We guard university campuses and business parks, and our own workshop builds and repairs the equipment we use. Night rounds are hard to staff. We need an outdoor security patrol robot that drives a mapped route by itself, watches by day and in the dark, and calls our control room.

It will share paved paths with pedestrians, and meet ramps, dropped kerbs and unfenced steps. It must slow down for people, never drive off a step, and stop when its front, back or a corner touches anything. Emergency stops to ISO 13850 must be in reach at front and back. One technician must be able to change the battery on site with hand tools, with the robot on its wheels. One person must be able to push away a robot whose battery is flat.

Our mapping software is tied to one ranging sensor. It is 103 mm across and 72 mm high, and its foot has a 1/4-20 centre thread and two 4 mm dowel holes 88.9 mm apart. It needs a clear view all round. Our chargers are 36 V.

| Need | Target or limit |
|---|---|
| Yearly number | 20 |
| Narrowest gate | 750 mm clear |
| Turning round | on a path 1.2 m wide |
| Height, for our vans | at most 1.4 m |
| Ranging sensor's view | from above 1.05 m |
| Mass | at most 95 kg |
| Speed | at least 1.4 m/s |
| Stop from full speed, on the level | within 1 m |
| Slope, to climb and to park on | 8 degrees |
| Kerb edge | 15 mm |
| Patrol on one charge | 6 h at 205 W |
| Push by hand on the covers | 100 N |
| Weather | rain, -10 to 35 °C |
| Build cost; all tooling | €25,000 each; €30,000 |

## Design

**What the paths ask of the wheels**

I size the drive at the mass limit of 95 kg. On 8 degrees the slope pulls with 95 × 9.81 × sin 8° = 130 N. With two driven wheels of 100 mm radius that is 6.5 N m each, to climb and to hold when parked. At 1.4 m/s such a wheel turns at 134 rpm.

Turning on a 1.2 m path rules out car steering. Four fixed wheels could turn on the spot, but they scrub sideways, which wears tyres and takes power from the battery. I put two driven wheels in the middle, 508 mm apart, with a castor ahead of and behind each. The robot then turns about its own centre, and the ends of the corner bumpers sweep a circle just under 1 m across.

**Keeping the driven wheels on the ground**

Six wheels on a rigid frame fail at the first dip: the castors bridge it and the driven wheels hang. Springing only the driven wheels helps, but their grip then falls as they drop.

I link them instead. On each side two cranks carry the castors, and four pairs of links form a diamond between the cranks and the wheel's axle. A rising castor turns its crank and presses the driven wheel down. The lower links are 108 mm long and meet the cranks' 95 mm arms almost at right angles, so little force is lost. A coil-over damper stands in the diamond. I estimate that the driven wheels carry about 57 per cent of the weight, some 230 N each; this is still to be tested.

A trailing arm of 108 mm guides each axle through 30 mm up and down. The motor's reaction would lift or press the wheel if the arm took it. A 48 mm lever on the axle and a link as long as the arm make a parallelogram with it. At 24 N m peak the link carries 500 N, or 520 N at the ends of travel.

**Castors and the kerb**

A castor of radius R under load W needs a push of W tan θ at a step h, where cos θ = (R − h)/R. I take 97 N on each front castor, an estimate, and 20 mm for some margin. A 100 mm castor then needs 129 N a side and a 125 mm one 105 N. Against 230 N on the driven wheel that is a grip of 0.56 or 0.46, and wet paving decides for 125 mm in front. The rear castors carry less and stay at 100 mm. The front ones stand 18 mm inboard of their cranks, so that they swing inside the skirt.

**A motor inside the wheel**

A geared motor beside the wheel would need the lane where the linkage stands. A gearless hub motor leaves it free and has no gears to service. The chosen set gives 10 N m rated and 24 N m peak, and turns at 153 rpm, which is 1.6 m/s. A 9 N m spring-applied brake fits inside the stator and holds without power.

Two 6203 bearings stand either side of the tyre's middle and share its 230 N. The axle overhangs the arm by 67 mm. That gives 15.4 N m on a 16.9 mm journal with a 12 mm bore, or 44 MPa standing still. While the arm takes the tilt, the linkage bears on the axle's 11.9 mm inner end, 30 mm from its shoulder: 6.9 N m, or 52 MPa round an 8 mm bore. Hardened 420 steel yields above 1,000 MPa; jolts and fatigue at the axle's shoulder and grooves are still to be worked out. The 7.5 mm motor lead leaves through the hollow axle and loops beside the battery to a clip on the frame, which takes up the wheel's travel.

**Frame and battery**

Six hours at 205 W is 1,230 Wh. A 36 V, 45 Ah pack would hold 1,620 Wh, and 80 per cent of that lasts 6.3 h. In frost, though, a lithium-ion battery gives about a fifth less, and the patrol would end after 5.1 h. That calls for 1,230 / (0.8 × 0.8) = 1,920 Wh, so the pack has 60 Ah, or 2,160 Wh. Plates and leads hem it in, but its 120 cells of 5 Ah only half fill the case. It weighs 12 kg, so it lies low between the wheels.

Lifting it out from above would mean removing the body. It slides out backward on a sled instead, between the rear castors when they point fore and aft. The middle of the skirt's back draws off with the back bumper.

Each side's linkage runs between two 9.53 mm plates of 6061 aluminium, laser cut and reamed, which hold the pivot pins at both ends. A folded tray joins the sides below, and a 4.76 mm deck above. Pins are hardened and ground, and run in plastic bushes that need no grease. These swell in the wet, so the pins have 0.06 mm of play.

**Covers for twenty robots a year**

Injection moulds for covers this large would be spread over twenty sets a year and would break the tooling limit. Hand-laid glass fibre needs cheap moulds but many hours and paint. I use 3 mm ASA sheet, formed over simple tools and routed: it stands sunlight and is coloured through. It asks for open shapes, so the camera's recess and the wheel covers have 9 degrees of draft. Small brackets, bumper carriers and sensor seats are printed in PA12, which needs no tool. Bumpers are skinned foam, moulded over milled bars.

The skirt is about 590 mm wide, and the robot 640 mm over its wheel covers. Rubber-tipped stays back the shell's lower corners, and rubber-tipped spindles the side skirts. The ranging sensor stands on a short pedestal on the crown, carried by a mast and not by the hood.

**Seeing steps and people**

Braking at 9 N m a wheel gives 180 N. With 85 kg, wiring included, that takes 1.6² / (2 × 2.12) = 0.60 m, plus reaction. Down 8 degrees only 64 N is left and the stop would grow to 1.7 m, so on such slopes the speed is held to 0.8 m/s, which takes 0.4 m. A downward-looking scanner therefore meets the ground 1.15 m ahead of the bumper. Two level scanners at opposite corners slow the robot to a crawl near people. Eight sensors under the deck watch for drops all round. Six bumpers, each with a switch and 5 mm of slide, cover front, back and corners; the sides have none, because the robot never drives sideways. Its flanks do swing out when it turns on the spot, so the level scanners have a field of their own for turns, and stop one while anyone's legs are within 0.6 m of its centre: they see shins, and toes reach further in.

A safety controller stops the robot by the drives' torque-off inputs and by a contactor. A key switch wakes a backup supply that opens the brakes, so a dead robot can be pushed.

**Wiring and rain**

Drives, converters and safety controller sit in a gasketed box on the deck, with split glands for leads that already have plugs. Computers sit on a shelf above, and beside them a small box that joins both stop buttons, so that one plug frees them when the body comes off. Fans draw air through mats high under the hood, and it leaves through the gap over the skirt.

**Building and reaching it again**

Each side is built on its outer plate, whose pins serve as pegs, and closed by the inner plate. The tray joins both sides, then come deck, battery, side skirts and box. The body is built aside and lowered between two sills. For work on the box it lifts off whole, with its sensors still aligned. Side panels on magnets open the way to the mats, and two doors at the back to the plugs.

**Check against the brief**

- Gate: met, 640 mm against 750. Turning: met on an open path, just under 1 m. Between walls 1.2 m apart the scanners' field for turns, itself 1.2 m across, reaches both and may stop the turn: the field must be drawn in as far as toes allow, then tested.
- Height: met, 1,245 mm against 1,400. Sensor's view: met, from 1,192 mm against 1,050.
- Mass: about 82 kg plus 3 kg of wiring, an estimate; to be weighed.
- Speed: met, 1.6 m/s against 1.4, by the motor's rating.
- Stop: 0.60 m plus reaction; to be tested.
- Slope: met for torque, 6.5 N m needed against 10 from the motor and 9 from the brake; grip in the wet to be tested.
- Kerb: to be tested. The front castors have margin, but from rest the driven wheels need a grip of tan 31.8° = 0.62 at 15 mm. Wet paving may not give that, so grippier tyres or a run-up must be settled.
- Patrol: met on paper, with 2,160 × 0.8 / 205 = 8.4 h in mild weather and a fifth less, or 6.7 h, in frost; the hours in frost are to be tested.
- Push on covers, rain and temperature: to be tested.
- People, touch and steps: provided for, except touch above the bumpers; to be tested. A bar that overhangs the bumpers, at most 216 mm high, meets covers without a switch; these need contact strips.
- Emergency stops: met for reach and height, missed for colour. The front button is 745 mm high. On the service panel the back one would be only 398 mm high, below the 0.6 m that ISO 13850 recommends, so it sits in the hood's back, above the door, at 850 mm. The standard also asks for yellow behind the red heads, where there is now black in front and white at the back. Before release a yellow 60 mm label with a 22 mm hole must go under each button's collar. The stop circuit's performance level, at least c, is not shown yet and must be calculated.
- Battery change and pushing a dead robot: provided for; to be tried.
- Sensor foot and 36 V: met, with pins 88.9 mm apart and a 36 V pack.
- Mapped route, watching and calling: provided for by ranging sensor, cameras, infrared lamps and cellular router; to be tried.
- Twenty a year: suited by processes with little tooling; the hours for each are to be worked out.
- Cost: not costed. Each robot and all tooling must be priced against the limits before release. Formed covers, cut plate and printed brackets serve it.

The weak spot is the cranks. If a 20 mm kerb is met at full speed I estimate 244 MPa against a yield of 276. The ground scanner therefore slows the robot to a crawl for any step over 15 mm. In reverse it only crawls. A 15 mm edge is still met at full speed: that repeated stress must be set against 6061's fatigue strength, about 97 MPa, and the cranks thickened if it is higher.

design.py (build123d, millimetres) builds the pieces and their assembly, and ends with product, the parts list, where each made piece names the folder of its shop programs. Part 1 of 5:

FILE: design.py
"""Outdoor security patrol robot: two hub motors and four castors on pantograph linkages, under formed covers.

x is forward, y left and z up; the origin lies on the floor between the drive wheels.
"""

import functools
import math

from build123d import *


# ---------------------------------------------------------------- covers
WALL = 3  # formed covers
THIN = 2  # trim and flap
BOND = 0.15  # glue line
SEAM = 0.8  # gap between neighbouring covers

# Each tier is guided by rows of z, rear, front, half width, and the fullness of its front and rear corners.
SKIRT = ((20, -391, 376, 256, 3.2, 3.0), (120, -427, 423, 290, 3.7, 3.0), (200, -430, 431, 295, 4.1, 3.1), (250, -429, 430, 294, 4.2, 3.2),
         (272, -429, 430, 294, 4.2, 3.2), (285, -429, 430, 294, 4.2, 3.2), (293, -425, 426, 290, 4.2, 3.2), (301, -415, 416, 280, 4.2, 3.2),
         (320, -390, 391, 255, 4.2, 3.2))
SHELL = ((310, -281, 437, 290, 4.0, 7), (440, -271, 429, 284, 4.1, 7), (560, -248, 402, 277, 4.2, 7), (680, -202, 367, 261, 4.2, 7),
         (752, -167, 333, 251, 3.7, 6.5), (794, -112, 276, 222, 3.4, 6), (794, -60, 205, 165, 3.2, 5))
HOOD = ((320, -404, 272, 256, 2.9, 4.3), (520, -403, 255, 246, 2.9, 4.5), (700, -385, 234, 229, 2.9, 4.6), (850, -361, 197, 206, 2.9, 4.8),
        (980, -322, 154, 181, 2.9, 4.7), (1075, -273, 95, 150, 2.8, 4.2), (1122, -204, 24, 105, 2.5, 3.3), (1122, -152, -24, 64, 2.0, 2.0))
SKIRT_LOW, SKIRT_TOP = 58, 292
SKIRT_SEAMS = (-208, 180)
BATTERY_DOOR = 112  # half width of the door in the skirt's back
SHELL_LOW, SHELL_TOP = 333, SHELL[-1][0]
HOOD_LOW, CROWN = 350, HOOD[-1][0]
HOOD_SEAM = -100
MAST_X = -88


def ring_point(rows, s, angle):
    """The point of a tier at s along its rows (a cubic B-spline) and at an angle round it (a superellipse)."""
    guide = [[2 * a - b for a, b in zip(*rows[:2])], *rows, [2 * b - a for a, b in zip(*rows[-2:])]]
    k = min(max(int(s), 0), len(rows) - 2)
    t = s - k
    weights = ((1 - t) ** 3, 3 * t ** 3 - 6 * t * t + 4, -3 * t ** 3 + 3 * t * t + 3 * t + 1, t ** 3)
    z, rear, front, half, n_front, n_rear = (sum(w * v for w, v in zip(weights, column)) / 6 for column in zip(*guide[k:k + 4]))
    c, d = math.cos(angle), math.sin(angle)
    n = n_front if c > 0 else n_rear
    r = (abs(c) ** n + abs(d) ** n) ** (-1 / n)
    return Vector((front + rear + (front - rear) * r * c) / 2, half * r * d, z)


def normal_at(rows, s, angle, nudge=1e-3):
    along = ring_point(rows, s, angle + nudge) - ring_point(rows, s, angle - nudge)
    return along.cross(ring_point(rows, s + nudge, angle) - ring_point(rows, s - nudge, angle)).normalized()


def root(rising, low, high):
    """Where a rising function passes zero."""
    for _ in range(30):
        middle = (low + high) / 2
        low, high = (middle, high) if rising(middle) < 0 else (low, middle)
    return low


def on_skin(rows, x, z, side=-1):
    """The plane that touches one side of a tier at (x, z); it faces outward."""
    s = root(lambda s: ring_point(rows, s, 0).Z - z, 0, len(rows) - 1)
    angle = side * root(lambda a: x - ring_point(rows, s, a).X, 0, math.pi)
    return Plane(ring_point(rows, s, angle), z_dir=normal_at(rows, s, angle))


def on_back(rows, y, z):
    """The plane that touches the back of a tier at (y, z); it faces outward."""
    s = root(lambda s: ring_point(rows, s, 0).Z - z, 0, len(rows) - 1)
    angle = root(lambda a: y - ring_point(rows, s, a).Y, math.pi / 2, 3 * math.pi / 2)
    return Plane(ring_point(rows, s, angle), z_dir=normal_at(rows, s, angle))


@functools.cache
def skin(rows, out=0):
    """A tier as one smooth solid, grown by out along its normals (shrunk, if that is negative)."""
    rings, steps, count = [], 6 * (len(rows) - 1), 48
    for i in range(steps + 1):
        s, points = i / 6, []
        for k in range(count):
            angle = math.pi + 2 * math.pi * k / count
            normal = normal_at(rows, s, angle)
            if i == 0:
                normal = Vector(normal.X, normal.Y, 0) / (1 - normal.Z ** 2)
            points.append(ring_point(rows, s, angle) + (Vector(0, 0, 1) if i == steps else normal) * out)
        rings.append(Wire([Edge.make_spline(points, periodic=True, parameters=list(range(count + 1)))]))
    return Solid.make_loft(rings)


def outline(corners, grow=0):
    """A flat face through corners (u, v, radius), grown all round by grow."""
    points = [Vector(u, v) for u, v, _ in corners]
    turn = math.copysign(1, sum(a.cross(b).Z for a, b in zip(points, points[1:] + points[:1])))
    ends, edges = [], []
    for k, (_, _, radius) in enumerate(corners):
        a, b = (points[k] - points[k - 1]).normalized(), (points[(k + 1) % len(points)] - points[k]).normalized()
        bend = math.atan2(a.cross(b).Z, a.dot(b))
        at = points[k] + Vector(a.Y + b.Y, -a.X - b.X) * (turn * grow / (1 + a.dot(b)))
        reach = (radius + grow * turn * math.copysign(1, bend)) * math.tan(abs(bend) / 2) if radius else 0
        ends.append((at - a * reach, at + b * reach, a))
    for k, (start, end, way) in enumerate(ends):
        if (start - ends[k - 1][1]).length > 1e-6:
            edges.append(Edge.make_line(ends[k - 1][1], start))
        if (end - start).length > 1e-6:
            edges.append(Edge.make_tangent_arc(start, way, end))
    face = Face(Wire(edges))
    return face if face.normal_at().Z > 0 else -face


def oblong(u, v, width, height, radius):
    """Corners of a rounded rectangle about (u, v)."""
    return [(u + i * width / 2, v + j * height / 2, radius) for i, j in ((-1, -1), (1, -1), (1, 1), (-1, 1))]


def disc(u, v, d):
    return Face(Wire.make_circle(d / 2, Plane((u, v, 0))))


def both_sides(half):
    """Corners of a symmetric outline from those at u > 0."""
    return [*half, *[(-u, v, r) for u, v, r in half[::-1]]]


def facing(azimuth, at=(0, 0, 0)):
    """The upright plane that faces an azimuth (0 is ahead, -90 the right side); u runs to the right and v upward."""
    a = math.radians(azimuth)
    return Plane(at, x_dir=(-math.sin(a), math.cos(a), 0), z_dir=(math.cos(a), math.sin(a), 0))


FRONT, RIGHT, BACK, LEFT = (facing(a) for a in (0, -90, 180, 90))
CORNER, LEFT_CORNER = facing(-45), facing(45)
FAR = 600  # reaches through any cover


UP = (Align.CENTER, Align.CENTER, Align.MIN)
DOWN = (Align.CENTER, Align.CENTER, Align.MAX)
PITCH = {3: 0.5, 4: 0.7, 5: 0.8, 6: 1, 8: 1.25}
CLEAR = {3: 3.4, 4: 4.5, 5: 5.5, 6: 6.6, 8: 9}
SIDES = (-1, 1)  # right, left


def patch(rows, outer, inner, plane, face):
    """The layer of a tier between two depths, inside an outline seen square to a plane."""
    with BuildPart() as layer:
        extrude(plane * face, amount=FAR)
        add(skin(rows, outer), mode=Mode.INTERSECT)
        add(skin(rows, inner), mode=Mode.SUBTRACT)
    return layer.part


def mirrored(part):
    with BuildPart() as other:
        add(part)
        mirror(about=Plane.XZ, mode=Mode.REPLACE)
    return other.part


def level(z, way=1):
    """The level plane at z, facing up or down; seen from below, v runs toward -y."""
    return Plane((0, 0, z), x_dir=(1, 0, 0), z_dir=(0, 0, way))


def pairs(*points):
    """Each point on the right and on the left."""
    return [(x, side * y) for x, y in points for side in SIDES]


def grid(x, y, across, along):
    return [(x + i * across / 2, y + j * along / 2) for i in SIDES for j in SIDES]


def ring_of(radius, count, start=0):
    return [(radius * math.cos(a := math.radians(start + 360 * k / count)), radius * math.sin(a)) for k in range(count)]


def holes(plane, points, d, depth=None):
    with Locations(*[plane * Pos(*point) for point in points]):
        Hole(d / 2, depth)


def tapped(plane, points, d, depth):
    """Blind threads, with their tap drill three pitches deeper."""
    holes(plane, points, d, depth)
    holes(plane, points, round(d - PITCH[d], 1), depth + 3 * PITCH[d])


def reamed(points, d, thickness, lead=0.5, both=False):
    """Bores through a plate that lies on z = 0, with a lead-in at its top, or at both faces."""
    with Locations(*[Plane((*point, z), z_dir=(0, 0, way)) for point in points for z, way in ((thickness, 1), (0, -1))[:1 + both]]):
        CounterSinkHole(d / 2, d / 2 + lead, counter_sink_angle=90)


def lathe(profile):
    """The section through points (radius, z), ready to be revolved about z."""
    return Plane.XZ * outline([(r, z, 0) for r, z in profile])


def bent(line, thickness):
    """The section of a sheet that lies on the left of a line of points, with inside bend radii of 1.3 times its thickness."""
    points, near, far = [Vector(p) for p in line], [], []
    for k, point in enumerate(points):
        ways = [(b - a).normalized() for a, b in zip(points[max(k - 1, 0):k + 1], points[max(k - 1, 0) + 1:k + 2])]
        a, b = ways[0], ways[-1]
        left, turn = Vector(-a.Y - b.Y, a.X + b.X) / (1 + a.dot(b)), round(a.cross(b).Z)
        near.append((point.X, point.Y, abs(turn) * thickness * (1.3 + (turn > 0))))
        far.append((point.X + left.X * thickness, point.Y + left.Y * thickness, abs(turn) * thickness * (1.3 + (turn < 0))))
    return outline(near + far[::-1])


# Hood. Outlines are seen from the right side, as (x, z, corner radius).
TRIM_SEAM, TRIM_LOW, TRIM_HIGH, HOOD_EDGE = 109, 797, 825, 811
TRIM = [(TRIM_SEAM - SEAM, TRIM_LOW, 0), (TRIM_SEAM - SEAM, TRIM_HIGH, 0), (-172, TRIM_HIGH, 225), (-326, 510, 500), (-330, HOOD_LOW - 3, 10),
        (-259, HOOD_LOW - 3, 6), (-238, 545, 800), (-146, 784, 128)]
PANEL_EDGE = [(108, HOOD_EDGE, 0), (84, 905, 600), (38, 1028, 62), (-196, 1031, 105), (-262, 785, 22), (-201, 729, 0)]
PANEL = [*PANEL_EDGE, (-139, HOOD_EDGE, 200)]
PANEL_WAY = [(116, HOOD_EDGE - 31.3, 0), *PANEL_EDGE[1:]]  # what the front half gives up for a side panel
REAR_WAY = [*PANEL_WAY, (-300, 530, 500), (-305, HOOD_LOW - 30, 0), (116, HOOD_LOW - 30, 0)]  # the same for the rear half, with its lower edge
DOOR_TRIM = [*PANEL_EDGE[-2:], (-140, 673, 0), (FAR, 673, 0), (FAR, 900, 0), (-262, 900, 0)]  # ahead of this seam the trim comes off with the side panel
PANEL_STRAPS = [oblong(-90, 1024, 150, 52, 0), oblong(83, 872, 60, 80, 0), oblong(-238, 855, 66, 80, 0)]  # behind the seam
CATCHES = [[(-140, 1011), (-40, 1013)], [(71, 866)], [(-224, 855)]]  # in each strap, the magnets that hold the side panel
STRAP_T = 4
CATCH, KEEPER, CATCH_BOSS = (12, 5), (13, 1.5), (22, 9)  # diameter and depth
KEEPER_GAP, KEEPER_ROOM = 0.2, 17  # a flat keeper under a curved panel, and its pocket
CATCH_DEPTH = WALL + KEEPER_GAP + KEEPER[1]
CAMERA_X, CAMERA_Z = 112, 952  # floor and centre of the camera's recess
CAMERA_RECESS, CAMERA_CONE, CAMERA_HOLE = 148, 9, 102
CAMERA_SCREWS = grid(0, CAMERA_Z, 88, 88)
CROWN_SCREWS, CROWN_BORE = grid(MAST_X, 0, 60, 60), 40
CROWN_SLEEVE, CROWN_HOLE, CROWN_WASHER = 8, 8.2, (15, 5.3, 1)  # the screws draw up on metal, not on the hood
NOTCH_TOP = 450
NOTCH = oblong(0, NOTCH_TOP - 70, 210, 140, 16)  # for the service panel in the back
SONAR_AT, SONAR_FACE, SONAR_POD, SONAR_D, SONAR_LENGTH, SONAR_LEAD = (192, 401), -401, 44, 24, 12, 12  # (y, z), then x and sizes
PANEL_X = -388  # outer face of the service panel
CLEAT_T, CLEAT_SCREWS = 8, [(y, NOTCH_TOP - 10) for y in (-50, 50)]
REAR_STOP, STOP_NUT_GAP = on_back(HOOD, 0, 850), 0.1  # the back stop button, above the door; its flat nut lies against a curved cover

# Middle shell
SIDE_WINDOW = [(-138, 483, 12), (281, 485, 22), (246, 699, 45), (-76, 699, 55), (-122, 610, 200)]
SIDE_PANE = oblong(71, 591, 440, 238, 0)
FRONT_WINDOW = both_sides([(144, 484, 18), (136, 595, 500), (107, 697, 16)])
FRONT_PANE = oblong(0, 588, 310, 231, 0)
SHOULDER, SHOULDER_R, SHOULDER_Z = (270, 217), 99, 754  # recess for an antenna
ANTENNAS = pairs((233, 185))
ANTENNA_SCREWS, ANTENNA_LEAD = [(x + dx, y) for x, y in ANTENNAS for dx in (-18, 18)], 10
BUTTON_X, BUTTON_Z, BUTTON_HOLE, CUP_WALL = 274, 745, 70, 6
BELT_LOW, BELT_HIGH, BELT_END = 331, 443, -160
BELT = [(BELT_END, BELT_LOW, 0), (FAR, BELT_LOW, 0), (FAR, BELT_HIGH, 0), (BELT_END, BELT_HIGH, 14)]
SPEAKER_Z = 387
SLOTS = [oblong(0, SPEAKER_Z + 10 * k, 168 if abs(k) == 1 else 138, 8, 4) for k in (-3, -1, 1, 3)]
SPEAKER_PORT = oblong(0, SPEAKER_Z, 172, 74, 12)
BAFFLE_X, SPEAKER_SCREWS, MICROPHONE_AT = 410, grid(0, SPEAKER_Z, 53, 53), (56, SPEAKER_Z + 10)
RING_AT, RING_LENGTH, RING_HEIGHT, RING_WIDTH = (101, 392), 226, 68, 16  # seen square to the corner
RING = oblong(*RING_AT, RING_LENGTH, RING_HEIGHT, RING_HEIGHT / 2)
LIGHT_SLOTS = [oblong(RING_AT[0], RING_AT[1] + k * (RING_HEIGHT - RING_WIDTH) / 2, 156, 9, 4.5) for k in SIDES]
FLAP = [(-150, 698, 5), (-150, 568, 45), (-40, 568, 45), (-40, 698, 5)]  # bonded on
TOP_HATCH = oblong(40, 0, 164, 210, 20)
COLLAR_HEIGHT, COLLAR_SEAT, COLLAR_SPIGOT = 25, 3, 2  # the upstand that keeps rain out of the hatch
SHELL_SCREWS = pairs((-52, 40), (10, 135), (110, 135), (160, 50))
EYE_Z, EYE_DIP = 668, 20  # the window cameras watch the ground near the robot, in the light of the infrared lamps below them
EYES = [Location((x, y, EYE_Z), (0, 0, azimuth)) * Rot(0, EYE_DIP, 0) * FRONT.location for x, y, azimuth in ((347, 0, 0), (70, -241, -90), (70, 241, 90))]
EYE_BODY, EYE_FLANGE, EYE_BARREL, EYE_SCREWS = (36, 42), (54, 3), (16, 12), [(-23, 0), (23, 0)]  # width and depth of each
EYE_VIEW, SHADE_WALL, SHADE_REACH = (90, 64), 4, 70  # degrees across and upright that a lens shade leaves free

# Service openings, one behind the other in the backs of hood and shell: height of the middle, width and height
PORTS = {HOOD: (635, 260, 270), SHELL: (598, 200, 186)}
PORT_CORNER, PORT_LAP, PORT_SEAL, PORT_SQUEEZE, PORT_SCREW_INSET = 16, 20, 1.5, 0.3, 30
PORT_GAP = BOND + PORT_SEAL - PORT_SQUEEZE

# Skirt
COVER_FACE, COVER_LOW, COVER_DRAFT = 320, 48, 9
COVER = both_sides([(114, COVER_LOW - 25, 0), (114, 128, 148), (56, 203, 86)])  # outline of the wheel cover's face
COVER_FLANGE = oblong(0, COVER_LOW + 90, 280, 180, 0)
ARCH = both_sides([(126.5, COVER_LOW - 25, 0), (120.5, 130, 150), (58.5, 209, 88)])
SENSOR_X, SENSOR_Z, SENSOR_D, SENSOR_HOLE = 415, 106, 12, 14  # where the ground sensor passes the skirt
SENSOR_DIP, SENSOR_BOSS = 12, 31  # it sees a kerb or a drop 500 ahead
SENSOR_SEAT = Plane((SENSOR_X, 0, SENSOR_Z), z_dir=Vector(1, 0, 0).rotate(Axis.Y, SENSOR_DIP)).offset(-SENSOR_BOSS)

# Bumpers. Each has its own frame: x outward from the middle of its back, y along it.
BUMPER_HEIGHT, BUMPER_EDGE, BUMPER_TRAVEL, BUMPER_DRAFT = 50, 4, 5, 1
FRONT_BUMPER = [(0, -105, 20), (-6, -156, 0), (13, -156, 6), (38, 0, 900), (13, 156, 6), (-6, 156, 0), (0, 105, 20)]
CORNER_BUMPER = [(0, -45, 20), (-20, -115, 0), (-1, -112, 6), (37, 0, 200), (2, 84, 6), (-20, 80, 0), (0, 45, 20)]
BAR_T, BAR_DEPTH, BAR_PROUD = 12, 12, 0.3  # the foam is moulded over a bar, which stands proud of its back
FRONT_BAR = [(-30, -148, 0), (1, -148, 3), (BAR_DEPTH, -88, 20), (BAR_DEPTH, 88, 20), (1, 148, 3), (-30, 148, 0)]  # its back is the bumper's
CORNER_BAR = [(-30, -106, 0), (-11, -106, 3), (BAR_DEPTH, -38, 20), (BAR_DEPTH, 38, 20), (-8, 74, 3), (-30, 74, 0)]
FRONT_PINS, CORNER_PINS = 80, 30  # guide pins, each way from the middle
FRONT_BUMPER_AT = (437, 0, 180)  # its twin guards the back
CORNER_BUMPER_AT, CORNER_AZIMUTH = (356, 260, 180), 60
REAR_BUMPER_AT, REAR_AZIMUTH = (-345, 246, 191), 123
NOSE, NOSE_HOLE = 16, 20  # the carriers' noses reach through the skirt
CORNER_SLOT = oblong(350, CORNER_BUMPER_AT[2], 76, NOSE_HOLE, NOSE_HOLE / 2)  # seen from the right side
REAR_SLOT = oblong(-339, REAR_BUMPER_AT[2], 76, NOSE_HOLE, NOSE_HOLE / 2)
FRONT_HOLES = [(y, FRONT_BUMPER_AT[2]) for y in (-FRONT_PINS, 0, FRONT_PINS)]


def crease(part, test):
    """The curved edges where a recess meets the skin."""
    return [e for e in part.edges() if e.geom_type not in (GeomType.CIRCLE, GeomType.LINE) and test(e.center())]


def port(rows, grow=0):
    """The outline of a tier's service opening, seen from behind."""
    return outline(oblong(0, *PORTS[rows], PORT_CORNER), grow)


def port_seats(rows):
    """Where the screws of its cover pass the tier's skin."""
    z, width, height = PORTS[rows]
    return [on_back(rows, *point) for point in grid(0, z, width + PORT_LAP, height - 2 * PORT_SCREW_INSET)]


def port_holes(rows):
    with Locations(*port_seats(rows)):
        Hole(CLEAR[5] / 2, 10)


def port_layer(rows, outer, inner, face):
    with BuildPart() as layer:
        add(patch(rows, outer, inner, BACK, face))
        port_holes(rows)
    return layer.part


def make_port_cover(rows):
    return port_layer(rows, PORT_GAP + WALL, PORT_GAP, port(rows, PORT_LAP))


def make_port_seal(rows):
    return port_layer(rows, BOND + PORT_SEAL, BOND, (port(rows, PORT_LAP - 1) - port(rows, 1)).face())


def make_hood_door():
    return make_port_cover(HOOD)


def make_shell_door():
    return make_port_cover(SHELL)


@functools.cache
def hood_body(out=0):
    """The hood as a solid, with the camera's recess."""
    depth, radius = 120, CAMERA_RECESS / 2 - out * math.tan(math.radians(45 - CAMERA_CONE / 2))
    with BuildPart() as body:
        add(skin(HOOD, out))
        with Locations(FRONT.offset(CAMERA_X + out) * Pos(0, CAMERA_Z)):
            Cone(radius, radius + depth * math.tan(math.radians(CAMERA_CONE)), depth, align=UP, mode=Mode.SUBTRACT)
        fillet(crease(body.part, lambda p: p.X > CAMERA_X and abs(p.Z - CAMERA_Z) < 100), 6 + out)
    return body.part


def make_hood_front():
    with BuildPart() as hood:
        with Locations((HOOD_SEAM + SEAM / 2, 0, HOOD_EDGE)):
            Box(FAR, FAR, FAR, align=(Align.MIN, Align.CENTER, Align.MIN))
        extrude(RIGHT * outline(PANEL_WAY), amount=FAR, both=True, mode=Mode.SUBTRACT)
        holes(FRONT.offset(CAMERA_X), [(0, CAMERA_Z)], CAMERA_HOLE, 10)
        holes(FRONT.offset(CAMERA_X), CAMERA_SCREWS, 5, 10)
        holes(level(CROWN), [(MAST_X, 0)], CROWN_BORE, 10)
        holes(level(CROWN), CROWN_SCREWS[2:], CROWN_HOLE, 10)
        add(hood_body(), mode=Mode.INTERSECT)
        add(hood_body(-WALL), mode=Mode.SUBTRACT)
    return hood.part


def make_hood_rear():
    with BuildPart() as hood:
        with Locations((HOOD_SEAM - SEAM / 2, 0, HOOD_LOW)):
            Box(FAR, FAR, 2 * FAR, align=(Align.MAX, Align.CENTER, Align.MIN))
        extrude(RIGHT * outline(REAR_WAY), amount=FAR, both=True, mode=Mode.SUBTRACT)
        extrude([BACK * outline(NOTCH), BACK * port(HOOD)], amount=FAR, mode=Mode.SUBTRACT)
        port_holes(HOOD)
        holes(REAR_STOP.offset(5), [(0, 0)], 22.3, 15)  # 22 mm panel hole, IEC 60947-5-1
        holes(BACK, [(side * SONAR_AT[0], SONAR_AT[1]) for side in SIDES], SONAR_LEAD, FAR)
        holes(level(CROWN), [(MAST_X, 0)], CROWN_BORE, 10)
        holes(level(CROWN), CROWN_SCREWS[:2], CROWN_HOLE, 10)
        add(skin(HOOD), mode=Mode.INTERSECT)
        add(skin(HOOD, -WALL), mode=Mode.SUBTRACT)
    return hood.part


@functools.cache
def make_right_panel():
    return patch(HOOD, 0, -WALL, RIGHT, outline(PANEL, -SEAM))


def make_left_panel():
    return mirrored(make_right_panel())


@functools.cache
def make_right_strap(k):
    """Bonded behind a side panel's seam, with a pocket for each magnet: 0 at the top, 1 in front, 2 at the rear."""
    seats = [on_skin(HOOD, *catch) for catch in CATCHES[k]]
    with BuildPart() as strap:
        add(patch(HOOD, -WALL - BOND, -WALL - BOND - STRAP_T, RIGHT, outline(PANEL_STRAPS[k])))
        with Locations(*[seat.offset(-WALL - THIN) for seat in seats]):
            Cylinder(CATCH_BOSS[0] / 2, CATCH_BOSS[1] - THIN, align=DOWN)
        with Locations(*seats):
            CounterBoreHole(CATCH[0] / 2 + 0.1, KEEPER_ROOM / 2, CATCH_DEPTH, CATCH_DEPTH + CATCH[1])
    return strap.part


def make_left_strap(k):
    return mirrored(make_right_strap(k))


def trim_outline(on_door):
    return (outline(TRIM) & outline(DOOR_TRIM, -SEAM) if on_door else outline(TRIM) - outline(DOOR_TRIM)).face()


@functools.cache
def make_right_trim():
    return patch(HOOD, BOND + THIN, BOND, RIGHT, trim_outline(True))


def make_left_trim():
    return mirrored(make_right_trim())


@functools.cache
def make_right_rear_trim():
    return patch(HOOD, BOND + THIN, BOND, RIGHT, trim_outline(False))


def make_left_rear_trim():
    return mirrored(make_right_rear_trim())


def make_front_trim():
    return patch(HOOD, BOND + THIN, BOND, FRONT.offset(TRIM_SEAM), outline(oblong(0, (TRIM_LOW + TRIM_HIGH) / 2, FAR, TRIM_HIGH - TRIM_LOW, 0)))


def make_hood_cleat():
    """Bonded inside the hood's back; its tab is screwed to the service panel."""
    with BuildPart() as cleat:
        with BuildSketch(BACK.offset(-PANEL_X)):
            with Locations((0, NOTCH_TOP + 20)):
                RectangleRounded(140, 36, 6)
        extrude(amount=30)
        add(skin(HOOD, -WALL - BOND), mode=Mode.INTERSECT)
        with BuildSketch(BACK.offset(-PANEL_X)):
            with Locations((0, NOTCH_TOP - 4)):
                RectangleRounded(124, 28, 6)
        extrude(amount=CLEAT_T)
        holes(BACK.offset(-PANEL_X), CLEAT_SCREWS, CLEAR[5])
    return cleat.part


@functools.cache
def make_right_sonar_pod():
    with BuildPart() as pod:
        with Locations(BACK.offset(-SONAR_FACE) * Pos(*SONAR_AT)):
            Cylinder(SONAR_POD / 2, 60, align=DOWN)
        fillet(pod.edges().sort_by(Axis.X)[0], 6)
        holes(BACK.offset(-SONAR_FACE), [SONAR_AT], SONAR_D + 0.3, SONAR_LENGTH)
        holes(BACK.offset(-SONAR_FACE), [SONAR_AT], SONAR_LEAD)
        add(skin(HOOD, BOND), mode=Mode.SUBTRACT)
    return pod.part


def make_left_sonar_pod():
    return mirrored(make_right_sonar_pod())


@functools.cache
def shell_body(out=0):
    """The middle shell as a solid, with both shoulder recesses."""
    with BuildPart() as scoop:
        Cone(SHOULDER_R - out * 0.9, SHOULDER_R - out * 0.9 + 6, 60, align=UP)
        fillet(scoop.edges().sort_by(Axis.Z)[0], 8 - out)
    with BuildPart() as body:
        add(skin(SHELL, out))
        with Locations(*[(x, y, SHOULDER_Z + out) for x, y in pairs(SHOULDER)]):
            add(scoop.part, mode=Mode.SUBTRACT)
        fillet(crease(body.part, lambda p: p.X > 150 and abs(p.Y) > 100 and p.Z > SHOULDER_Z - 10), 5 + out)
    return body.part


def make_middle_shell():
    with BuildPart() as shell:
        with Locations((0, 0, SHELL_LOW)):
            Box(2 * FAR, 2 * FAR, FAR, align=UP)
        for plane, ways in ((RIGHT.offset(200), [SIDE_WINDOW]), (CORNER.offset(350), LIGHT_SLOTS)):
            cut = extrude([plane * outline(way) for way in ways], amount=200, mode=Mode.SUBTRACT)
            mirror(cut, about=Plane.XZ, mode=Mode.SUBTRACT)
        extrude([FRONT.offset(320) * outline(way) for way in (FRONT_WINDOW, SPEAKER_PORT)], amount=200, mode=Mode.SUBTRACT)
        extrude(level(SHELL_TOP) * outline(TOP_HATCH), amount=10, both=True, mode=Mode.SUBTRACT)
        extrude(BACK * port(SHELL), amount=FAR, mode=Mode.SUBTRACT)
        port_holes(SHELL)
        holes(FRONT.offset(320), [(0, BUTTON_Z)], BUTTON_HOLE, 60)
        holes(level(SHELL_TOP), SHELL_SCREWS, CLEAR[5], 10)
        holes(level(SHOULDER_Z), ANTENNA_SCREWS, CLEAR[4], 6)
        holes(level(SHOULDER_Z), ANTENNAS, ANTENNA_LEAD, 6)
        add(shell_body(), mode=Mode.INTERSECT)
        add(shell_body(-WALL), mode=Mode.SUBTRACT)
    return shell.part


def make_hatch_collar():
    """Bonded on the shell's roof; its spigot lies in the hatch."""
    with BuildPart() as collar:
        extrude(level(SHELL_TOP + BOND) * outline(TOP_HATCH, COLLAR_SEAT), amount=COLLAR_HEIGHT)
        extrude(level(SHELL_TOP + BOND) * outline(TOP_HATCH, -2 * BOND), amount=-WALL)
        extrude(level(SHELL_TOP) * outline(TOP_HATCH, -COLLAR_SPIGOT), amount=2 * COLLAR_HEIGHT, both=True, mode=Mode.SUBTRACT)
    return collar.part


def make_front_window():
    return patch(SHELL, -WALL - BOND, -2 * WALL - BOND, FRONT, outline(FRONT_PANE))


@functools.cache
def make_right_window():
    return patch(SHELL, -WALL - BOND, -2 * WALL - BOND, RIGHT, outline(SIDE_PANE))


def make_left_window():
    return mirrored(make_right_window())


@functools.cache
def make_lens_shade(k):
    """Carries a window camera. Its rim is bonded to the pane all round with black adhesive, so no light of the lamps reaches the lens from inside."""
    lens, bore = Plane(EYES[k]), EYE_BARREL[0] + 0.5
    spread = [2 * math.tan(math.radians(angle / 2)) for angle in EYE_VIEW]
    with BuildPart() as shade:
        extrude(lens * outline(oblong(0, 0, EYE_FLANGE[0], bore + 3 * SHADE_WALL, 3)), amount=-EYE_BARREL[1])
        for throat, mode in ((bore + 1 + 2 * SHADE_WALL, Mode.ADD), (bore + 1, Mode.SUBTRACT)):
            loft([lens.offset(z) * outline(oblong(0, 0, throat + z * spread[0], throat + z * spread[1], 3)) for z in (0, SHADE_REACH)], mode=mode)
        holes(lens, [(0, 0)], bore, EYE_BARREL[1])
        holes(lens.offset(-EYE_BARREL[1]), EYE_SCREWS, 2.3, 9)
        add(skin(SHELL, -2 * WALL - 2 * BOND), mode=Mode.INTERSECT)
    return shade.part


def make_front_shade():
    return make_lens_shade(0)


def make_right_shade():
    return make_lens_shade(1)


def make_left_shade():
    return mirrored(make_right_shade())


def make_belt():
    with BuildPart() as belt:
        extrude(RIGHT * outline(BELT), amount=FAR, both=True)
        extrude([FRONT.offset(400) * outline(slot) for slot in SLOTS], amount=100, mode=Mode.SUBTRACT)
        ring = extrude(CORNER.offset(320) * outline(RING), amount=200, mode=Mode.SUBTRACT)
        mirror(ring, about=Plane.XZ, mode=Mode.SUBTRACT)
        add(skin(SHELL, BOND + WALL), mode=Mode.INTERSECT)
        add(skin(SHELL, BOND), mode=Mode.SUBTRACT)
    return belt.part


@functools.cache
def make_right_ring():
    return patch(SHELL, BOND + WALL, BOND, CORNER, (outline(RING, -SEAM / 2) - outline(RING, -RING_WIDTH)).face())


def make_left_ring():
    return mirrored(make_right_ring())


@functools.cache
def make_right_ring_centre():
    return patch(SHELL, BOND + WALL, BOND, CORNER, outline(RING, -RING_WIDTH - SEAM / 2))


def make_left_ring_centre():
    return mirrored(make_right_ring_centre())


def make_flap():
    return patch(SHELL, BOND + THIN, BOND, LEFT_CORNER, outline(FLAP))


def make_button_cup():
    with BuildPart() as cup:
        with Locations(FRONT.offset(BUTTON_X - WALL) * Pos(0, BUTTON_Z)):
            Cylinder(BUTTON_HOLE / 2 + CUP_WALL, 100, align=UP)
        holes(FRONT.offset(BUTTON_X + 100), [(0, BUTTON_Z)], BUTTON_HOLE + 1, 100)
        holes(FRONT, [(0, BUTTON_Z)], 22.3, FAR)  # 22 mm panel hole, IEC 60947-5-1
        add(skin(SHELL, -WALL - BOND), mode=Mode.INTERSECT)
    return cup.part


def make_speaker_baffle():
    with BuildPart() as baffle:
        extrude(FRONT.offset(BAFFLE_X) * outline(SPEAKER_PORT, 8), amount=40)
        extrude(FRONT.offset(BAFFLE_X + 9) * outline(SPEAKER_PORT, 0.5), amount=40, mode=Mode.SUBTRACT)
        holes(FRONT.offset(BAFFLE_X), [(0, SPEAKER_Z)], 61, 20)
        holes(FRONT.offset(BAFFLE_X), SPEAKER_SCREWS, 2.3, 20)
        holes(FRONT.offset(BAFFLE_X), [MICROPHONE_AT], 10, 20)
        add(skin(SHELL, -WALL - BOND), mode=Mode.INTERSECT)
    return baffle.part


def skirt_section(x0, x1, y0=-FAR):
    """The room that one section of the skirt takes."""
    return Solid.make_box(x1 - x0, FAR - y0, SKIRT_TOP - SKIRT_LOW, Plane((x0, -FAR, SKIRT_LOW)))


def make_front_skirt():
    with BuildPart() as skirt:
        add(skirt_section(SKIRT_SEAMS[1] + SEAM / 2, FAR))
        holes(FRONT, FRONT_HOLES, NOSE_HOLE)
        holes(FRONT, [(0, SENSOR_Z)], SENSOR_HOLE)
        extrude(RIGHT * outline(CORNER_SLOT), amount=FAR, both=True, mode=Mode.SUBTRACT)
        add(skin(SKIRT), mode=Mode.INTERSECT)
        add(skin(SKIRT, -WALL), mode=Mode.SUBTRACT)
    return skirt.part


@functools.cache
def make_right_rear_skirt():
    with BuildPart() as skirt:
        add(skirt_section(-FAR, SKIRT_SEAMS[0] - SEAM / 2, BATTERY_DOOR + SEAM / 2))
        extrude(RIGHT * outline(REAR_SLOT), amount=FAR, mode=Mode.SUBTRACT)
        add(skin(SKIRT), mode=Mode.INTERSECT)
        add(skin(SKIRT, -WALL), mode=Mode.SUBTRACT)
    return skirt.part


def make_left_rear_skirt():
    return mirrored(make_right_rear_skirt())


def make_battery_door():
    """The middle of the skirt's back. It draws out with the back bumper once four screws in the deck's edge are undone."""
    with BuildPart() as door:
        with Locations((0, 0, SKIRT_LOW)):
            Box(FAR, 2 * BATTERY_DOOR - SEAM, SKIRT_TOP - SKIRT_LOW, align=(Align.MAX, Align.CENTER, Align.MIN))
        holes(FRONT, FRONT_HOLES, NOSE_HOLE)
        add(skin(SKIRT), mode=Mode.INTERSECT)
        add(skin(SKIRT, -WALL), mode=Mode.SUBTRACT)
    return door.part


@functools.cache
def make_right_skirt():
    with BuildPart() as skirt:
        add(skirt_section(SKIRT_SEAMS[0] + SEAM / 2, SKIRT_SEAMS[1] - SEAM / 2, 100))
        extrude(RIGHT * outline(ARCH), amount=FAR, mode=Mode.SUBTRACT)
        add(skin(SKIRT), mode=Mode.INTERSECT)
        add(skin(SKIRT, -WALL), mode=Mode.SUBTRACT)
    return skirt.part


def make_left_skirt():
    return mirrored(make_right_skirt())


def bulge(out=0):
    """The wheel cover's bulge as a solid."""
    depth = 90
    with BuildPart() as body:
        loft([RIGHT.offset(COVER_FACE + out - d) * outline(COVER, out * 0.85 + d * math.tan(math.radians(COVER_DRAFT))) for d in (0, depth)])
        fillet(body.faces().sort_by(Axis.Y)[0].edges(), 10 + out)
    return body.part


@functools.cache
def make_right_wheel_cover():
    with BuildPart() as cover:
        add(skin(SKIRT, -WALL - BOND))
        add(bulge())
        extrude(RIGHT * outline(COVER_FLANGE), amount=FAR, mode=Mode.INTERSECT)
        add(skin(SKIRT, -2 * WALL - BOND), mode=Mode.SUBTRACT)
        add(bulge(-WALL), mode=Mode.SUBTRACT)
    return cover.part


def make_left_wheel_cover():
    return mirrored(make_right_wheel_cover())


def make_sensor_boss():
    with BuildPart() as boss:
        with Locations(SENSOR_SEAT):
            Cylinder(15, 40, align=UP)
            Hole(SENSOR_D / 2 + 0.15)
        add(skin(SKIRT, -WALL - BOND), mode=Mode.INTERSECT)
    return boss.part


def bumper_body(plan):
    with BuildPart() as body:
        extrude(outline(plan, -BAR_PROUD), amount=BUMPER_HEIGHT / 2, taper=BUMPER_DRAFT)
        fillet(body.faces().sort_by(Axis.Z)[-1].edges(), BUMPER_EDGE)
        mirror(about=Plane.XY)
    return body.part


def make_bumper(plan, core):
    """Urethane foam with a tough skin of its own."""
    with BuildPart() as bumper:
        add(bumper_body(plan))
        extrude(outline(core), amount=BAR_T / 2, both=True, mode=Mode.SUBTRACT)
    return bumper.part


def make_front_bumper():
    return make_bumper(FRONT_BUMPER, FRONT_BAR)


def make_corner_bumper():
    return make_bumper(CORNER_BUMPER, CORNER_BAR)


def make_bar(plan, core, pins=0):
    with BuildPart() as bar:
        extrude(outline(plan) & outline(core), amount=BAR_T / 2, both=True)
        if pins:
            holes(BACK, [(side * pins, 0) for side in SIDES], 6)
    return bar.part


def make_front_bar():
    return make_bar(FRONT_BUMPER, FRONT_BAR, FRONT_PINS)


def make_corner_bar():
    return make_bar(CORNER_BUMPER, CORNER_BAR, CORNER_PINS)


# ---------------------------------------------------------------- running gear
PLATE, LINK_T, DECK_T, STOUT, SHEET = 9.53, 6.35, 4.76, 3.04, 1.9  # stock thicknesses
WHEEL_R, WHEEL_Y, TYRE_WIDTH = 100, 254, 50
LANE, CORE = 146, 30  # middle of the linkage; width of the cranks and the damper's eyes
PIN, BUSH, BUSH_FLANGE, PLAY = 12, 14, 1, 0.1
CRANK_X = 148  # the cranks' pivots lie level with the axle
LINK_LENGTH, UPPER_LINK, LINK_ANGLE, LINK_WIDTH = 108, 135, 40, 24
KNEE = (LINK_LENGTH * math.cos(math.radians(LINK_ANGLE)), LINK_LENGTH * math.sin(math.radians(LINK_ANGLE)))  # side corner of the diamond, from the axle
DAMPER_LENGTH = KNEE[1] + math.sqrt(UPPER_LINK ** 2 - KNEE[0] ** 2)  # 145 to 199 over the wheel's travel
CHEEKS = [CORE / 2 + PLAY + BUSH_FLANGE + k * (LINK_T + BUSH_FLANGE + PLAY) for k in (0, 1)]  # inner faces of the narrow and the wide links' cheeks
STACK = CHEEKS[1] + LINK_T + PLAY  # half width of a corner of the diamond
# The axle turns in the trailing arm. Its lever and a link as long as the arm make a parallelogram, so the motor's torque neither lifts the wheel nor presses it down.
ARM_LENGTH, ARM_SWING, ARM_T = LINK_LENGTH, 16, 20  # 30 mm of wheel travel each way
LEVER_RISE, LEVER_T = 48, 12
ARM_SEAT = ARM_T / 2 + BUSH_FLANGE + PLAY  # from the middle of the arm to its neighbours
ARM_Y = LANE + STACK + ARM_SEAT
LEVER_Y = ARM_Y + ARM_SEAT + LEVER_T / 2
INNER_Y, OUTER_Y = 104, LEVER_Y + LEVER_T / 2  # the side plates' faces toward the linkage
# Rear, front. The front castors are the larger, to mount a 20 mm kerb from rest; all stand inside their cranks, to swing within the skirt.
CASTOR_X, CASTOR_INSET, CASTOR_D, CASTOR_WIDTH, CASTOR_HEIGHT = (248, 262), (3, 18), (100, 125), (32, 37), (128, 155)
CASTOR_TRAIL, CASTOR_PLATE, CASTOR_BOLTS = 38, (100, 85), grid(0, 0, 80, 60)
BEAM_SCREWS = [(x, 0) for x in (-32, 0, 32)]
PAD_SCREWS = [[(x, CASTOR_INSET[0]) for x, _ in BEAM_SCREWS], [(CASTOR_INSET[1], x) for x, _ in BEAM_SCREWS]]  # the front pads lie across their cranks
PAD_LENGTH = (CASTOR_PLATE[0], CASTOR_PLATE[0] + 6)
CRANK_SEAT, CRANK_BEAM = [height + PLATE - WHEEL_R for height in CASTOR_HEIGHT], 21  # underside and height of a crank's castor arm
BUFFER_Z, BUFFER_D = 48, 24  # above the crank's pivot
DECK_TOP = 290
DECK_LOW = DECK_TOP - DECK_T
PLATE_END, PLATE_LOW = 166, 62
PLATE_SCREWS, FOOT_SCREWS = (-130, 0, 130), (-130, -80, 80, 130)
BATTERY, BATTERY_X = (314, 164, 160), -2
BATTERY_SCREWS = grid(0, 0, 220, 120)
SLED_TOP, SLED_SCREW_Z = PLATE_LOW + DECK_T, 161


def crank_turn(arm_angle, end):
    """How far the front (1) or rear (-1) crank lifts its castor, in degrees, when the trailing arm lifts the wheel by arm_angle."""
    a = math.radians(arm_angle)
    x, z = end * ARM_LENGTH * (1 - math.cos(a)) - CRANK_X, ARM_LENGTH * math.sin(a)
    reach, lever = math.hypot(x, z), math.hypot(KNEE[0] - CRANK_X, KNEE[1])
    angle = math.atan2(z, x) % math.tau - math.acos((reach ** 2 + lever ** 2 - LINK_LENGTH ** 2) / (2 * reach * lever))
    return math.degrees(angle - math.atan2(KNEE[1], KNEE[0] - CRANK_X))


def fork_point(turn, side, height):
    """A point on one flank of the crank's fork; the buffer meets that flank when the crank has turned so far."""
    a = math.radians(-turn)
    return side * BUFFER_D / 2 * math.cos(a) - height * math.sin(a), side * BUFFER_D / 2 * math.sin(a) + height * math.cos(a)


BUMP, DROOP = crank_turn(ARM_SWING, 1), crank_turn(-ARM_SWING, -1)  # the front crank ends the rise, the rear one the fall
CRANK_EYE, FORK_LOW, FORK_R = (KNEE[0] - CRANK_X, KNEE[1]), 33, 13
CRANK_BACK = [Plane((x - CRANK_X, seat + CRANK_BEAM, CORE / 2), x_dir=(1, 0, 0), z_dir=(0, 1, 0)) for x, seat in zip(CASTOR_X, CRANK_SEAT)]
CRANK_THROAT = [[(13, -16, 12), (42, 17, 20)], [(9, -16, 12), (28, 12, 30), (58, 34, 20)]]  # round the swing of the castor's wheel


def crank_outline(e):
    """The corners of the rear (0) or front (1) crank."""
    seat, top, end = CRANK_SEAT[e], CRANK_SEAT[e] + CRANK_BEAM, CASTOR_X[e] - CRANK_X + 42
    fork_top = (top + BUFFER_D / 2 * math.sin(math.radians(DROOP))) / math.cos(math.radians(DROOP))
    return [(-16, -16, 14), *CRANK_THROAT[e], (CRANK_THROAT[e][-1][0], seat, 7), (end, seat, 3), (end, top, 3),
            (*fork_point(DROOP, 1, fork_top), 2), (*fork_point(DROOP, 1, FORK_LOW), FORK_R), (*fork_point(BUMP, -1, FORK_LOW), FORK_R), (*fork_point(BUMP, -1, 62), 8),
            (CRANK_EYE[0] - 7, CRANK_EYE[1] + 18, 12), (CRANK_EYE[0] - 20, CRANK_EYE[1] - 4, 12), (-26, 14, 20)]


def make_crank(e=0):
    with BuildPart() as crank:
        extrude(outline(crank_outline(e)), amount=CORE)
        reamed([(0, 0)], BUSH, CORE, both=True)
        reamed([CRANK_EYE], PIN, CORE, both=True)
        holes(CRANK_BACK[e], BEAM_SCREWS, CLEAR[6], CRANK_BEAM + 1)
    return crank.part


def make_front_crank():
    return make_crank(1)


def make_castor_pad(e=0):
    with BuildPart() as pad:
        with BuildSketch():
            RectangleRounded(PAD_LENGTH[e], CASTOR_PLATE[1] + 1, 8)
        extrude(amount=PLATE)
        holes(Plane.XY, CASTOR_BOLTS, CLEAR[8])  # castor plate, 80 x 60
        holes(Plane.XY, PAD_SCREWS[e], 6)
    return pad.part


def make_front_castor_pad():
    return make_castor_pad(1)


def make_link(length=LINK_LENGTH):
    with BuildPart() as link:
        with BuildSketch():
            with Locations((length / 2, 0)):
                SlotCenterToCenter(length, LINK_WIDTH)
        extrude(amount=LINK_T)
        reamed([(0, 0), (length, 0)], BUSH, LINK_T)
    return link.part


def make_upper_link():
    return make_link(UPPER_LINK)


AXLE, AXLE_BUSH = 17, 19
ARM = [(-17, -17, 16), (ARM_LENGTH + 14, -13.5, 13), (ARM_LENGTH + 14, 13.5, 13), (-17, 17, 16)]
ARM_BORES = [((0, 0), AXLE_BUSH), ((ARM_LENGTH, 0), BUSH)]


def make_trailing_arm():
    with BuildPart() as arm:
        extrude(outline(ARM), amount=ARM_T)
        for point, d in ARM_BORES:
            reamed([point], d, ARM_T, both=True)
    return arm.part


LEVER_HALF, LEVER_NOSE, LEVER_TAIL, PINCH_X, SLIT = 15, 18, -32, -24, 1.5
LEVER = [(LEVER_TAIL, -LEVER_HALF, 2), (LEVER_NOSE, -LEVER_HALF, 8), (LEVER_NOSE, 12, 20), (12, LEVER_RISE + 12, 11), (-12, LEVER_RISE + 12, 11),
         (-12, LEVER_HALF, 6), (LEVER_TAIL, LEVER_HALF, 2)]
LEVER_BORES = [((0, 0), AXLE), ((0, LEVER_RISE), PIN)]
LEVER_TOP = Plane((0, LEVER_HALF, LEVER_T / 2), x_dir=(1, 0, 0), z_dir=(0, 1, 0))
LEVER_FRONT = Plane((LEVER_NOSE, 0, LEVER_T / 2), z_dir=(1, 0, 0))


def make_torque_lever():
    with BuildPart() as lever:
        extrude(outline(LEVER), amount=LEVER_T)
        for point, d in LEVER_BORES:
            reamed([point], d, LEVER_T, both=True)
        Box(-LEVER_TAIL, SLIT, LEVER_T, align=(Align.MAX, Align.CENTER, Align.MIN), mode=Mode.SUBTRACT)  # the split clamp
        holes(LEVER_TOP, [(PINCH_X, 0)], 6)
        holes(LEVER_TOP, [(PINCH_X, 0)], CLEAR[6], LEVER_HALF)
        holes(LEVER_FRONT, [(0, 0)], 6, LEVER_NOSE - 4)  # set screw on the axle's flat
    return lever.part


PIVOTS = [(-CRANK_X, WHEEL_R), (ARM_LENGTH, WHEEL_R), (CRANK_X, WHEEL_R)]
ANCHOR = (ARM_LENGTH, WHEEL_R + LEVER_RISE)  # the torque link's pin in the outer plate
SPINDLES = [(end * 130, 88) for end in SIDES]  # they back the lower edge of the side skirt
TIES = [(end * CRANK_X, WHEEL_R + BUFFER_Z) for end in SIDES]
INNER_PLATE = both_sides([(65, 252, 20), (65, PLATE_LOW, 4), (PLATE_END - 26, PLATE_LOW, 4), (PLATE_END, PLATE_LOW + 34, 10), (PLATE_END, DECK_LOW, 3)])
INNER_WINDOWS = [oblong(end * 116, 214, 60, 80, 14) for end in SIDES]
OUTER_PLATE = both_sides([(92, 226, 90), (92, 78, 6), (PLATE_END, 78, 16), (PLATE_END, DECK_LOW, 3)])
OUTER_WINDOWS = [[(side * x, z, 10) for x, z in ((146, 178), (146, 254), (70, 254), (112, 178))] for side in SIDES]
PLATE_TOP = Plane((0, DECK_LOW, PLATE / 2), x_dir=(1, 0, 0), z_dir=(0, 1, 0))
PLATE_FOOT = Plane((0, PLATE_LOW, PLATE / 2), x_dir=(1, 0, 0), z_dir=(0, -1, 0))
PLATE_BACK = Plane((-PLATE_END, 0, PLATE / 2), x_dir=(0, 1, 0), z_dir=(-1, 0, 0))
PLATE_THREAD = 15
INNER_EDGES = [(PLATE_TOP, PLATE_SCREWS), (PLATE_FOOT, FOOT_SCREWS), (PLATE_BACK, [SLED_SCREW_Z])]

# A rubber-lined P-clip holds each motor's lead on its inner plate, where the loop to the axle begins
P_CLIP_D = 7  # diameter of the cable, pipe or hose that it holds
P_CLIP_W = 12  # width of the steel band
P_CLIP_T = 0.8  # thickness of the band
P_CLIP_LINER = 1.5  # thickness of the rubber under the band
P_CLIP_BEND = 1.5  # inner radius of the upper leg's bend
P_CLIP_HOLE = 5.3  # screw hole
P_CLIP_HX = 12.0  # from the bundle's axis to the screw
P_CLIP_END = 18.0  # from the bundle's axis to the legs' end
P_CLIP_RUN = 4.36  # straight rubber on the lower leg
P_CLIP_ARC = 278  # how far the rubber goes round the loop
P_CLIP_WIDE = 14.4  # width over the rubber
P_CLIP_AXIS, P_CLIP_LEGS = P_CLIP_D / 2 + P_CLIP_LINER + P_CLIP_T, 2 * P_CLIP_T + 0.2  # above the plate
LEAD_CLIP, CLIP_WASHER = (-72, 246), (10, 5.3, 1)
CLIP_SCREW = (LEAD_CLIP[0], LEAD_CLIP[1] + P_CLIP_HX)

def side_plate(shape, windows, bores, edges, taps, tap_d):
    """Drawn flat: y is the height above the floor."""
    with BuildPart() as plate:
        with BuildSketch():
            add(outline(shape))
            add([outline(window) for window in windows], mode=Mode.SUBTRACT)
        extrude(amount=PLATE)
        reamed(bores, PIN, PLATE, both=True)
        holes(Plane.XY, TIES, CLEAR[6])
        holes(Plane.XY, taps, tap_d)
        for edge, screws in edges:
            tapped(edge, [(x, 0) for x in screws], 6, PLATE_THREAD)
    return plate.part


def make_inner_plate():
    return side_plate(INNER_PLATE, INNER_WINDOWS, PIVOTS, INNER_EDGES, [CLIP_SCREW], 5)


def make_outer_plate():
    return side_plate(OUTER_PLATE, OUTER_WINDOWS, [*PIVOTS, ANCHOR], INNER_EDGES[:1], SPINDLES, 8)


TRAY_END, TRAY_LIP, TRAY_HALF = 168, 32, 56
TRAY_SCREWS = pairs(*[(x, INNER_Y - PLATE / 2) for x in FOOT_SCREWS])
TONGUE, TONGUE_PLAY, SLED_HALF, SLED_WING = 25, 0.5, 78, INNER_Y - PLATE - 1  # half widths; the wings run between the inner plates
SLED_GRIP, SLED_GRIP_Z, SLED_NECK, SLED_EAR = -PLATE_END - 62, 190, 60, 108
SLED_PLAN = [(TRAY_END + 16, TONGUE - 8, 4), (TRAY_END + 3, TONGUE, 4), (150, TONGUE, 3), (150, SLED_HALF, 6), (132, SLED_WING, 6), (105, SLED_WING, 6), (85, SLED_HALF, 6),
             (-115, SLED_HALF, 6), (-135, SLED_WING, 6), (SLED_GRIP, SLED_WING, 0)]
SLED_PLAN += [(x, -y, r) for x, y, r in SLED_PLAN[::-1]]
SLED_WINDOWS = [oblong(BATTERY_X, 0, 250, 80, 12), oblong(SLED_GRIP + 24, 0, 24, 90, 11)]  # the second takes four fingers
SLED_SCREWS = [(side * (INNER_Y - PLATE / 2), SLED_SCREW_Z) for side in SIDES]
SLED_HOLES, SLED_COUNTERSINK = [(BATTERY_X + x, y) for x, y in BATTERY_SCREWS], 11.3  # for ISO 10642 M5 heads


def make_battery_tray():
    """Ties the inner plates together and takes a jack. The window in its lip holds the tongue of the battery's sled down."""
    low = PLATE_LOW - STOUT
    with BuildPart() as tray:
        extrude(RIGHT * bent([(0, low), (TRAY_END, low), (TRAY_END, low + TRAY_LIP)], STOUT), amount=TRAY_HALF, both=True)
        with BuildSketch(level(low)):
            RectangleRounded(2 * PLATE_END - 44, 2 * INNER_Y + 10, 10)
        extrude(amount=STOUT)
        extrude(level(low) * outline(oblong(TRAY_END, 0, 36, 2 * (TONGUE + TONGUE_PLAY), 2)), amount=SLED_TOP + TONGUE_PLAY - low, mode=Mode.SUBTRACT)
        holes(level(low), TRAY_SCREWS, CLEAR[6], 5)
    return tray.part


def make_battery_sled():
    """Carries the battery, and slides out backward between the rear castors."""
    back = -PLATE_END - DECK_T
    ears = both_sides([(SLED_EAR, SLED_SCREW_Z - 11, 4), (SLED_EAR, SLED_SCREW_Z + 11, 4)])
    with BuildPart() as sled:
        extrude(RIGHT * bent([(SLED_GRIP, SLED_GRIP_Z - DECK_T), (back, SLED_GRIP_Z - DECK_T), (back, PLATE_LOW), (FAR, PLATE_LOW)], DECK_T), amount=SLED_WING, both=True)
        extrude(outline(SLED_PLAN), amount=FAR, mode=Mode.INTERSECT)
        extrude(BACK.offset(PLATE_END) * outline(ears), amount=DECK_T)
        extrude([BACK * outline(oblong(side * (SLED_NECK + 50), SLED_SCREW_Z + 61, 100, 100, 0)) for side in SIDES], amount=FAR, mode=Mode.SUBTRACT)
        extrude([outline(window) for window in SLED_WINDOWS], amount=FAR, mode=Mode.SUBTRACT)
        holes(BACK.offset(PLATE_END), SLED_SCREWS, CLEAR[6], 2 * DECK_T)
        with Locations(*[level(PLATE_LOW, -1) * Pos(*point) for point in SLED_HOLES]):
            CounterSinkHole(CLEAR[5] / 2, SLED_COUNTERSINK / 2, counter_sink_angle=90)
    return sled.part


RUNNING, AXLE_RUNNING = 0.06, 0.1  # clearance of a pin and of the axle in their polyamide bushes, which swell in the wet
CLIP_GROOVE, CLIP_SLOT, PIN_END = 11.5, 1.1, 2.5  # groove for a DIN 471 circlip, 12 x 1
PIN_HEAD, PIN_HEAD_T = 18, 3
SHIM = 1  # under each circlip; it is chosen at assembly to suit the thickness of the rolled plates
PIVOT_GRIP, KNEE_GRIP = OUTER_Y - INNER_Y + 2 * PLATE + PLAY + SHIM, 2 * STACK + SHIM
LEVER_GRIP = LEVER_T + BUSH_FLANGE + LINK_T + 2 * PLAY + SHIM
ANCHOR_GRIP = LEVER_GRIP + PLATE


def pin_profile(grip):
    """From the tip to the head, which bears on z = 0."""
    r, tip = (PIN - RUNNING) / 2, grip + CLIP_SLOT + PIN_END
    return [(r - 1, tip), (r, tip - 1), (r, 0), (PIN_HEAD / 2, 0), (PIN_HEAD / 2, -PIN_HEAD_T)]


def make_pin(grip):
    profile = pin_profile(grip)
    with BuildPart() as pin:
        revolve(lathe([(0, profile[0][1]), *profile, (0, -PIN_HEAD_T)]))
        with BuildSketch(Plane.XY, Plane.XY.offset(grip)):  # the grinding wheel's run-out, and the circlip's groove
            Circle(PIN)
            Circle(CLIP_GROOVE / 2, mode=Mode.SUBTRACT)
        extrude(amount=CLIP_SLOT, mode=Mode.SUBTRACT)
    return pin.part


def make_pivot_pin():
    return make_pin(PIVOT_GRIP)


def make_knee_pin():
    return make_pin(KNEE_GRIP)


def make_lever_pin():
    return make_pin(LEVER_GRIP)


def make_anchor_pin():
    return make_pin(ANCHOR_GRIP)


SPACER_D, SPACER_BORE = 16, 12.2
SEAT = CORE / 2 + BUSH_FLANGE + PLAY  # from the middle of a crank to its spacers
SPACERS = {"inner": LANE - SEAT - INNER_Y, "outer": OUTER_Y - LANE - SEAT, "arm": ARM_Y - ARM_SEAT - INNER_Y, "short": LEVER_T}
TIE_LENGTH, TIE_THREAD = OUTER_Y - INNER_Y, 14


def make_spacer(kind):
    with BuildPart() as spacer:
        Cylinder(SPACER_D / 2, SPACERS[kind], align=UP)
        reamed([(0, 0)], SPACER_BORE, SPACERS[kind], 0.2, both=True)
    return spacer.part


def make_tie_rod():
    with BuildPart() as rod:
        Cylinder(PIN / 2, TIE_LENGTH, align=UP)
        chamfer(rod.edges().filter_by(GeomType.CIRCLE), 0.5)
        for end in (level(TIE_LENGTH), level(0, -1)):
            tapped(end, [(0, 0)], 6, TIE_THREAD)
    return rod.part


# ---------------------------------------------------------------- hub motor; z runs outward from the tyre's middle, x is forward
RIM, RIM_FLANGE, RIM_HALF = 164, 172, 22
MAGNET, STATOR, STATOR_BORE, STACK_HALF = (146, 132, 24), 131, 100, 11
BEARING, END_PLAY = (17, 40, 12), 0.2  # 6203
BEARINGS_AT = (-33 - END_PLAY, 21)
BEARING_SEAT, JOURNAL = BEARING[1] / 2 - 0.01, AXLE / 2 - 0.01  # radii: the outer rings turn, so they are pressed, and the inner ones slip
SEAL, SEAL_AT = (30, 7), -41
HUB_SCREWS, DRIVE_PINS = ring_of(77.5, 6, 30), ring_of(27.5, 2, 90)
HUB_THREAD, HUB_WALL, DRIVE_PIN_DEPTH, DRIVE_PIN_HOLE = 12, 21, 7, 9
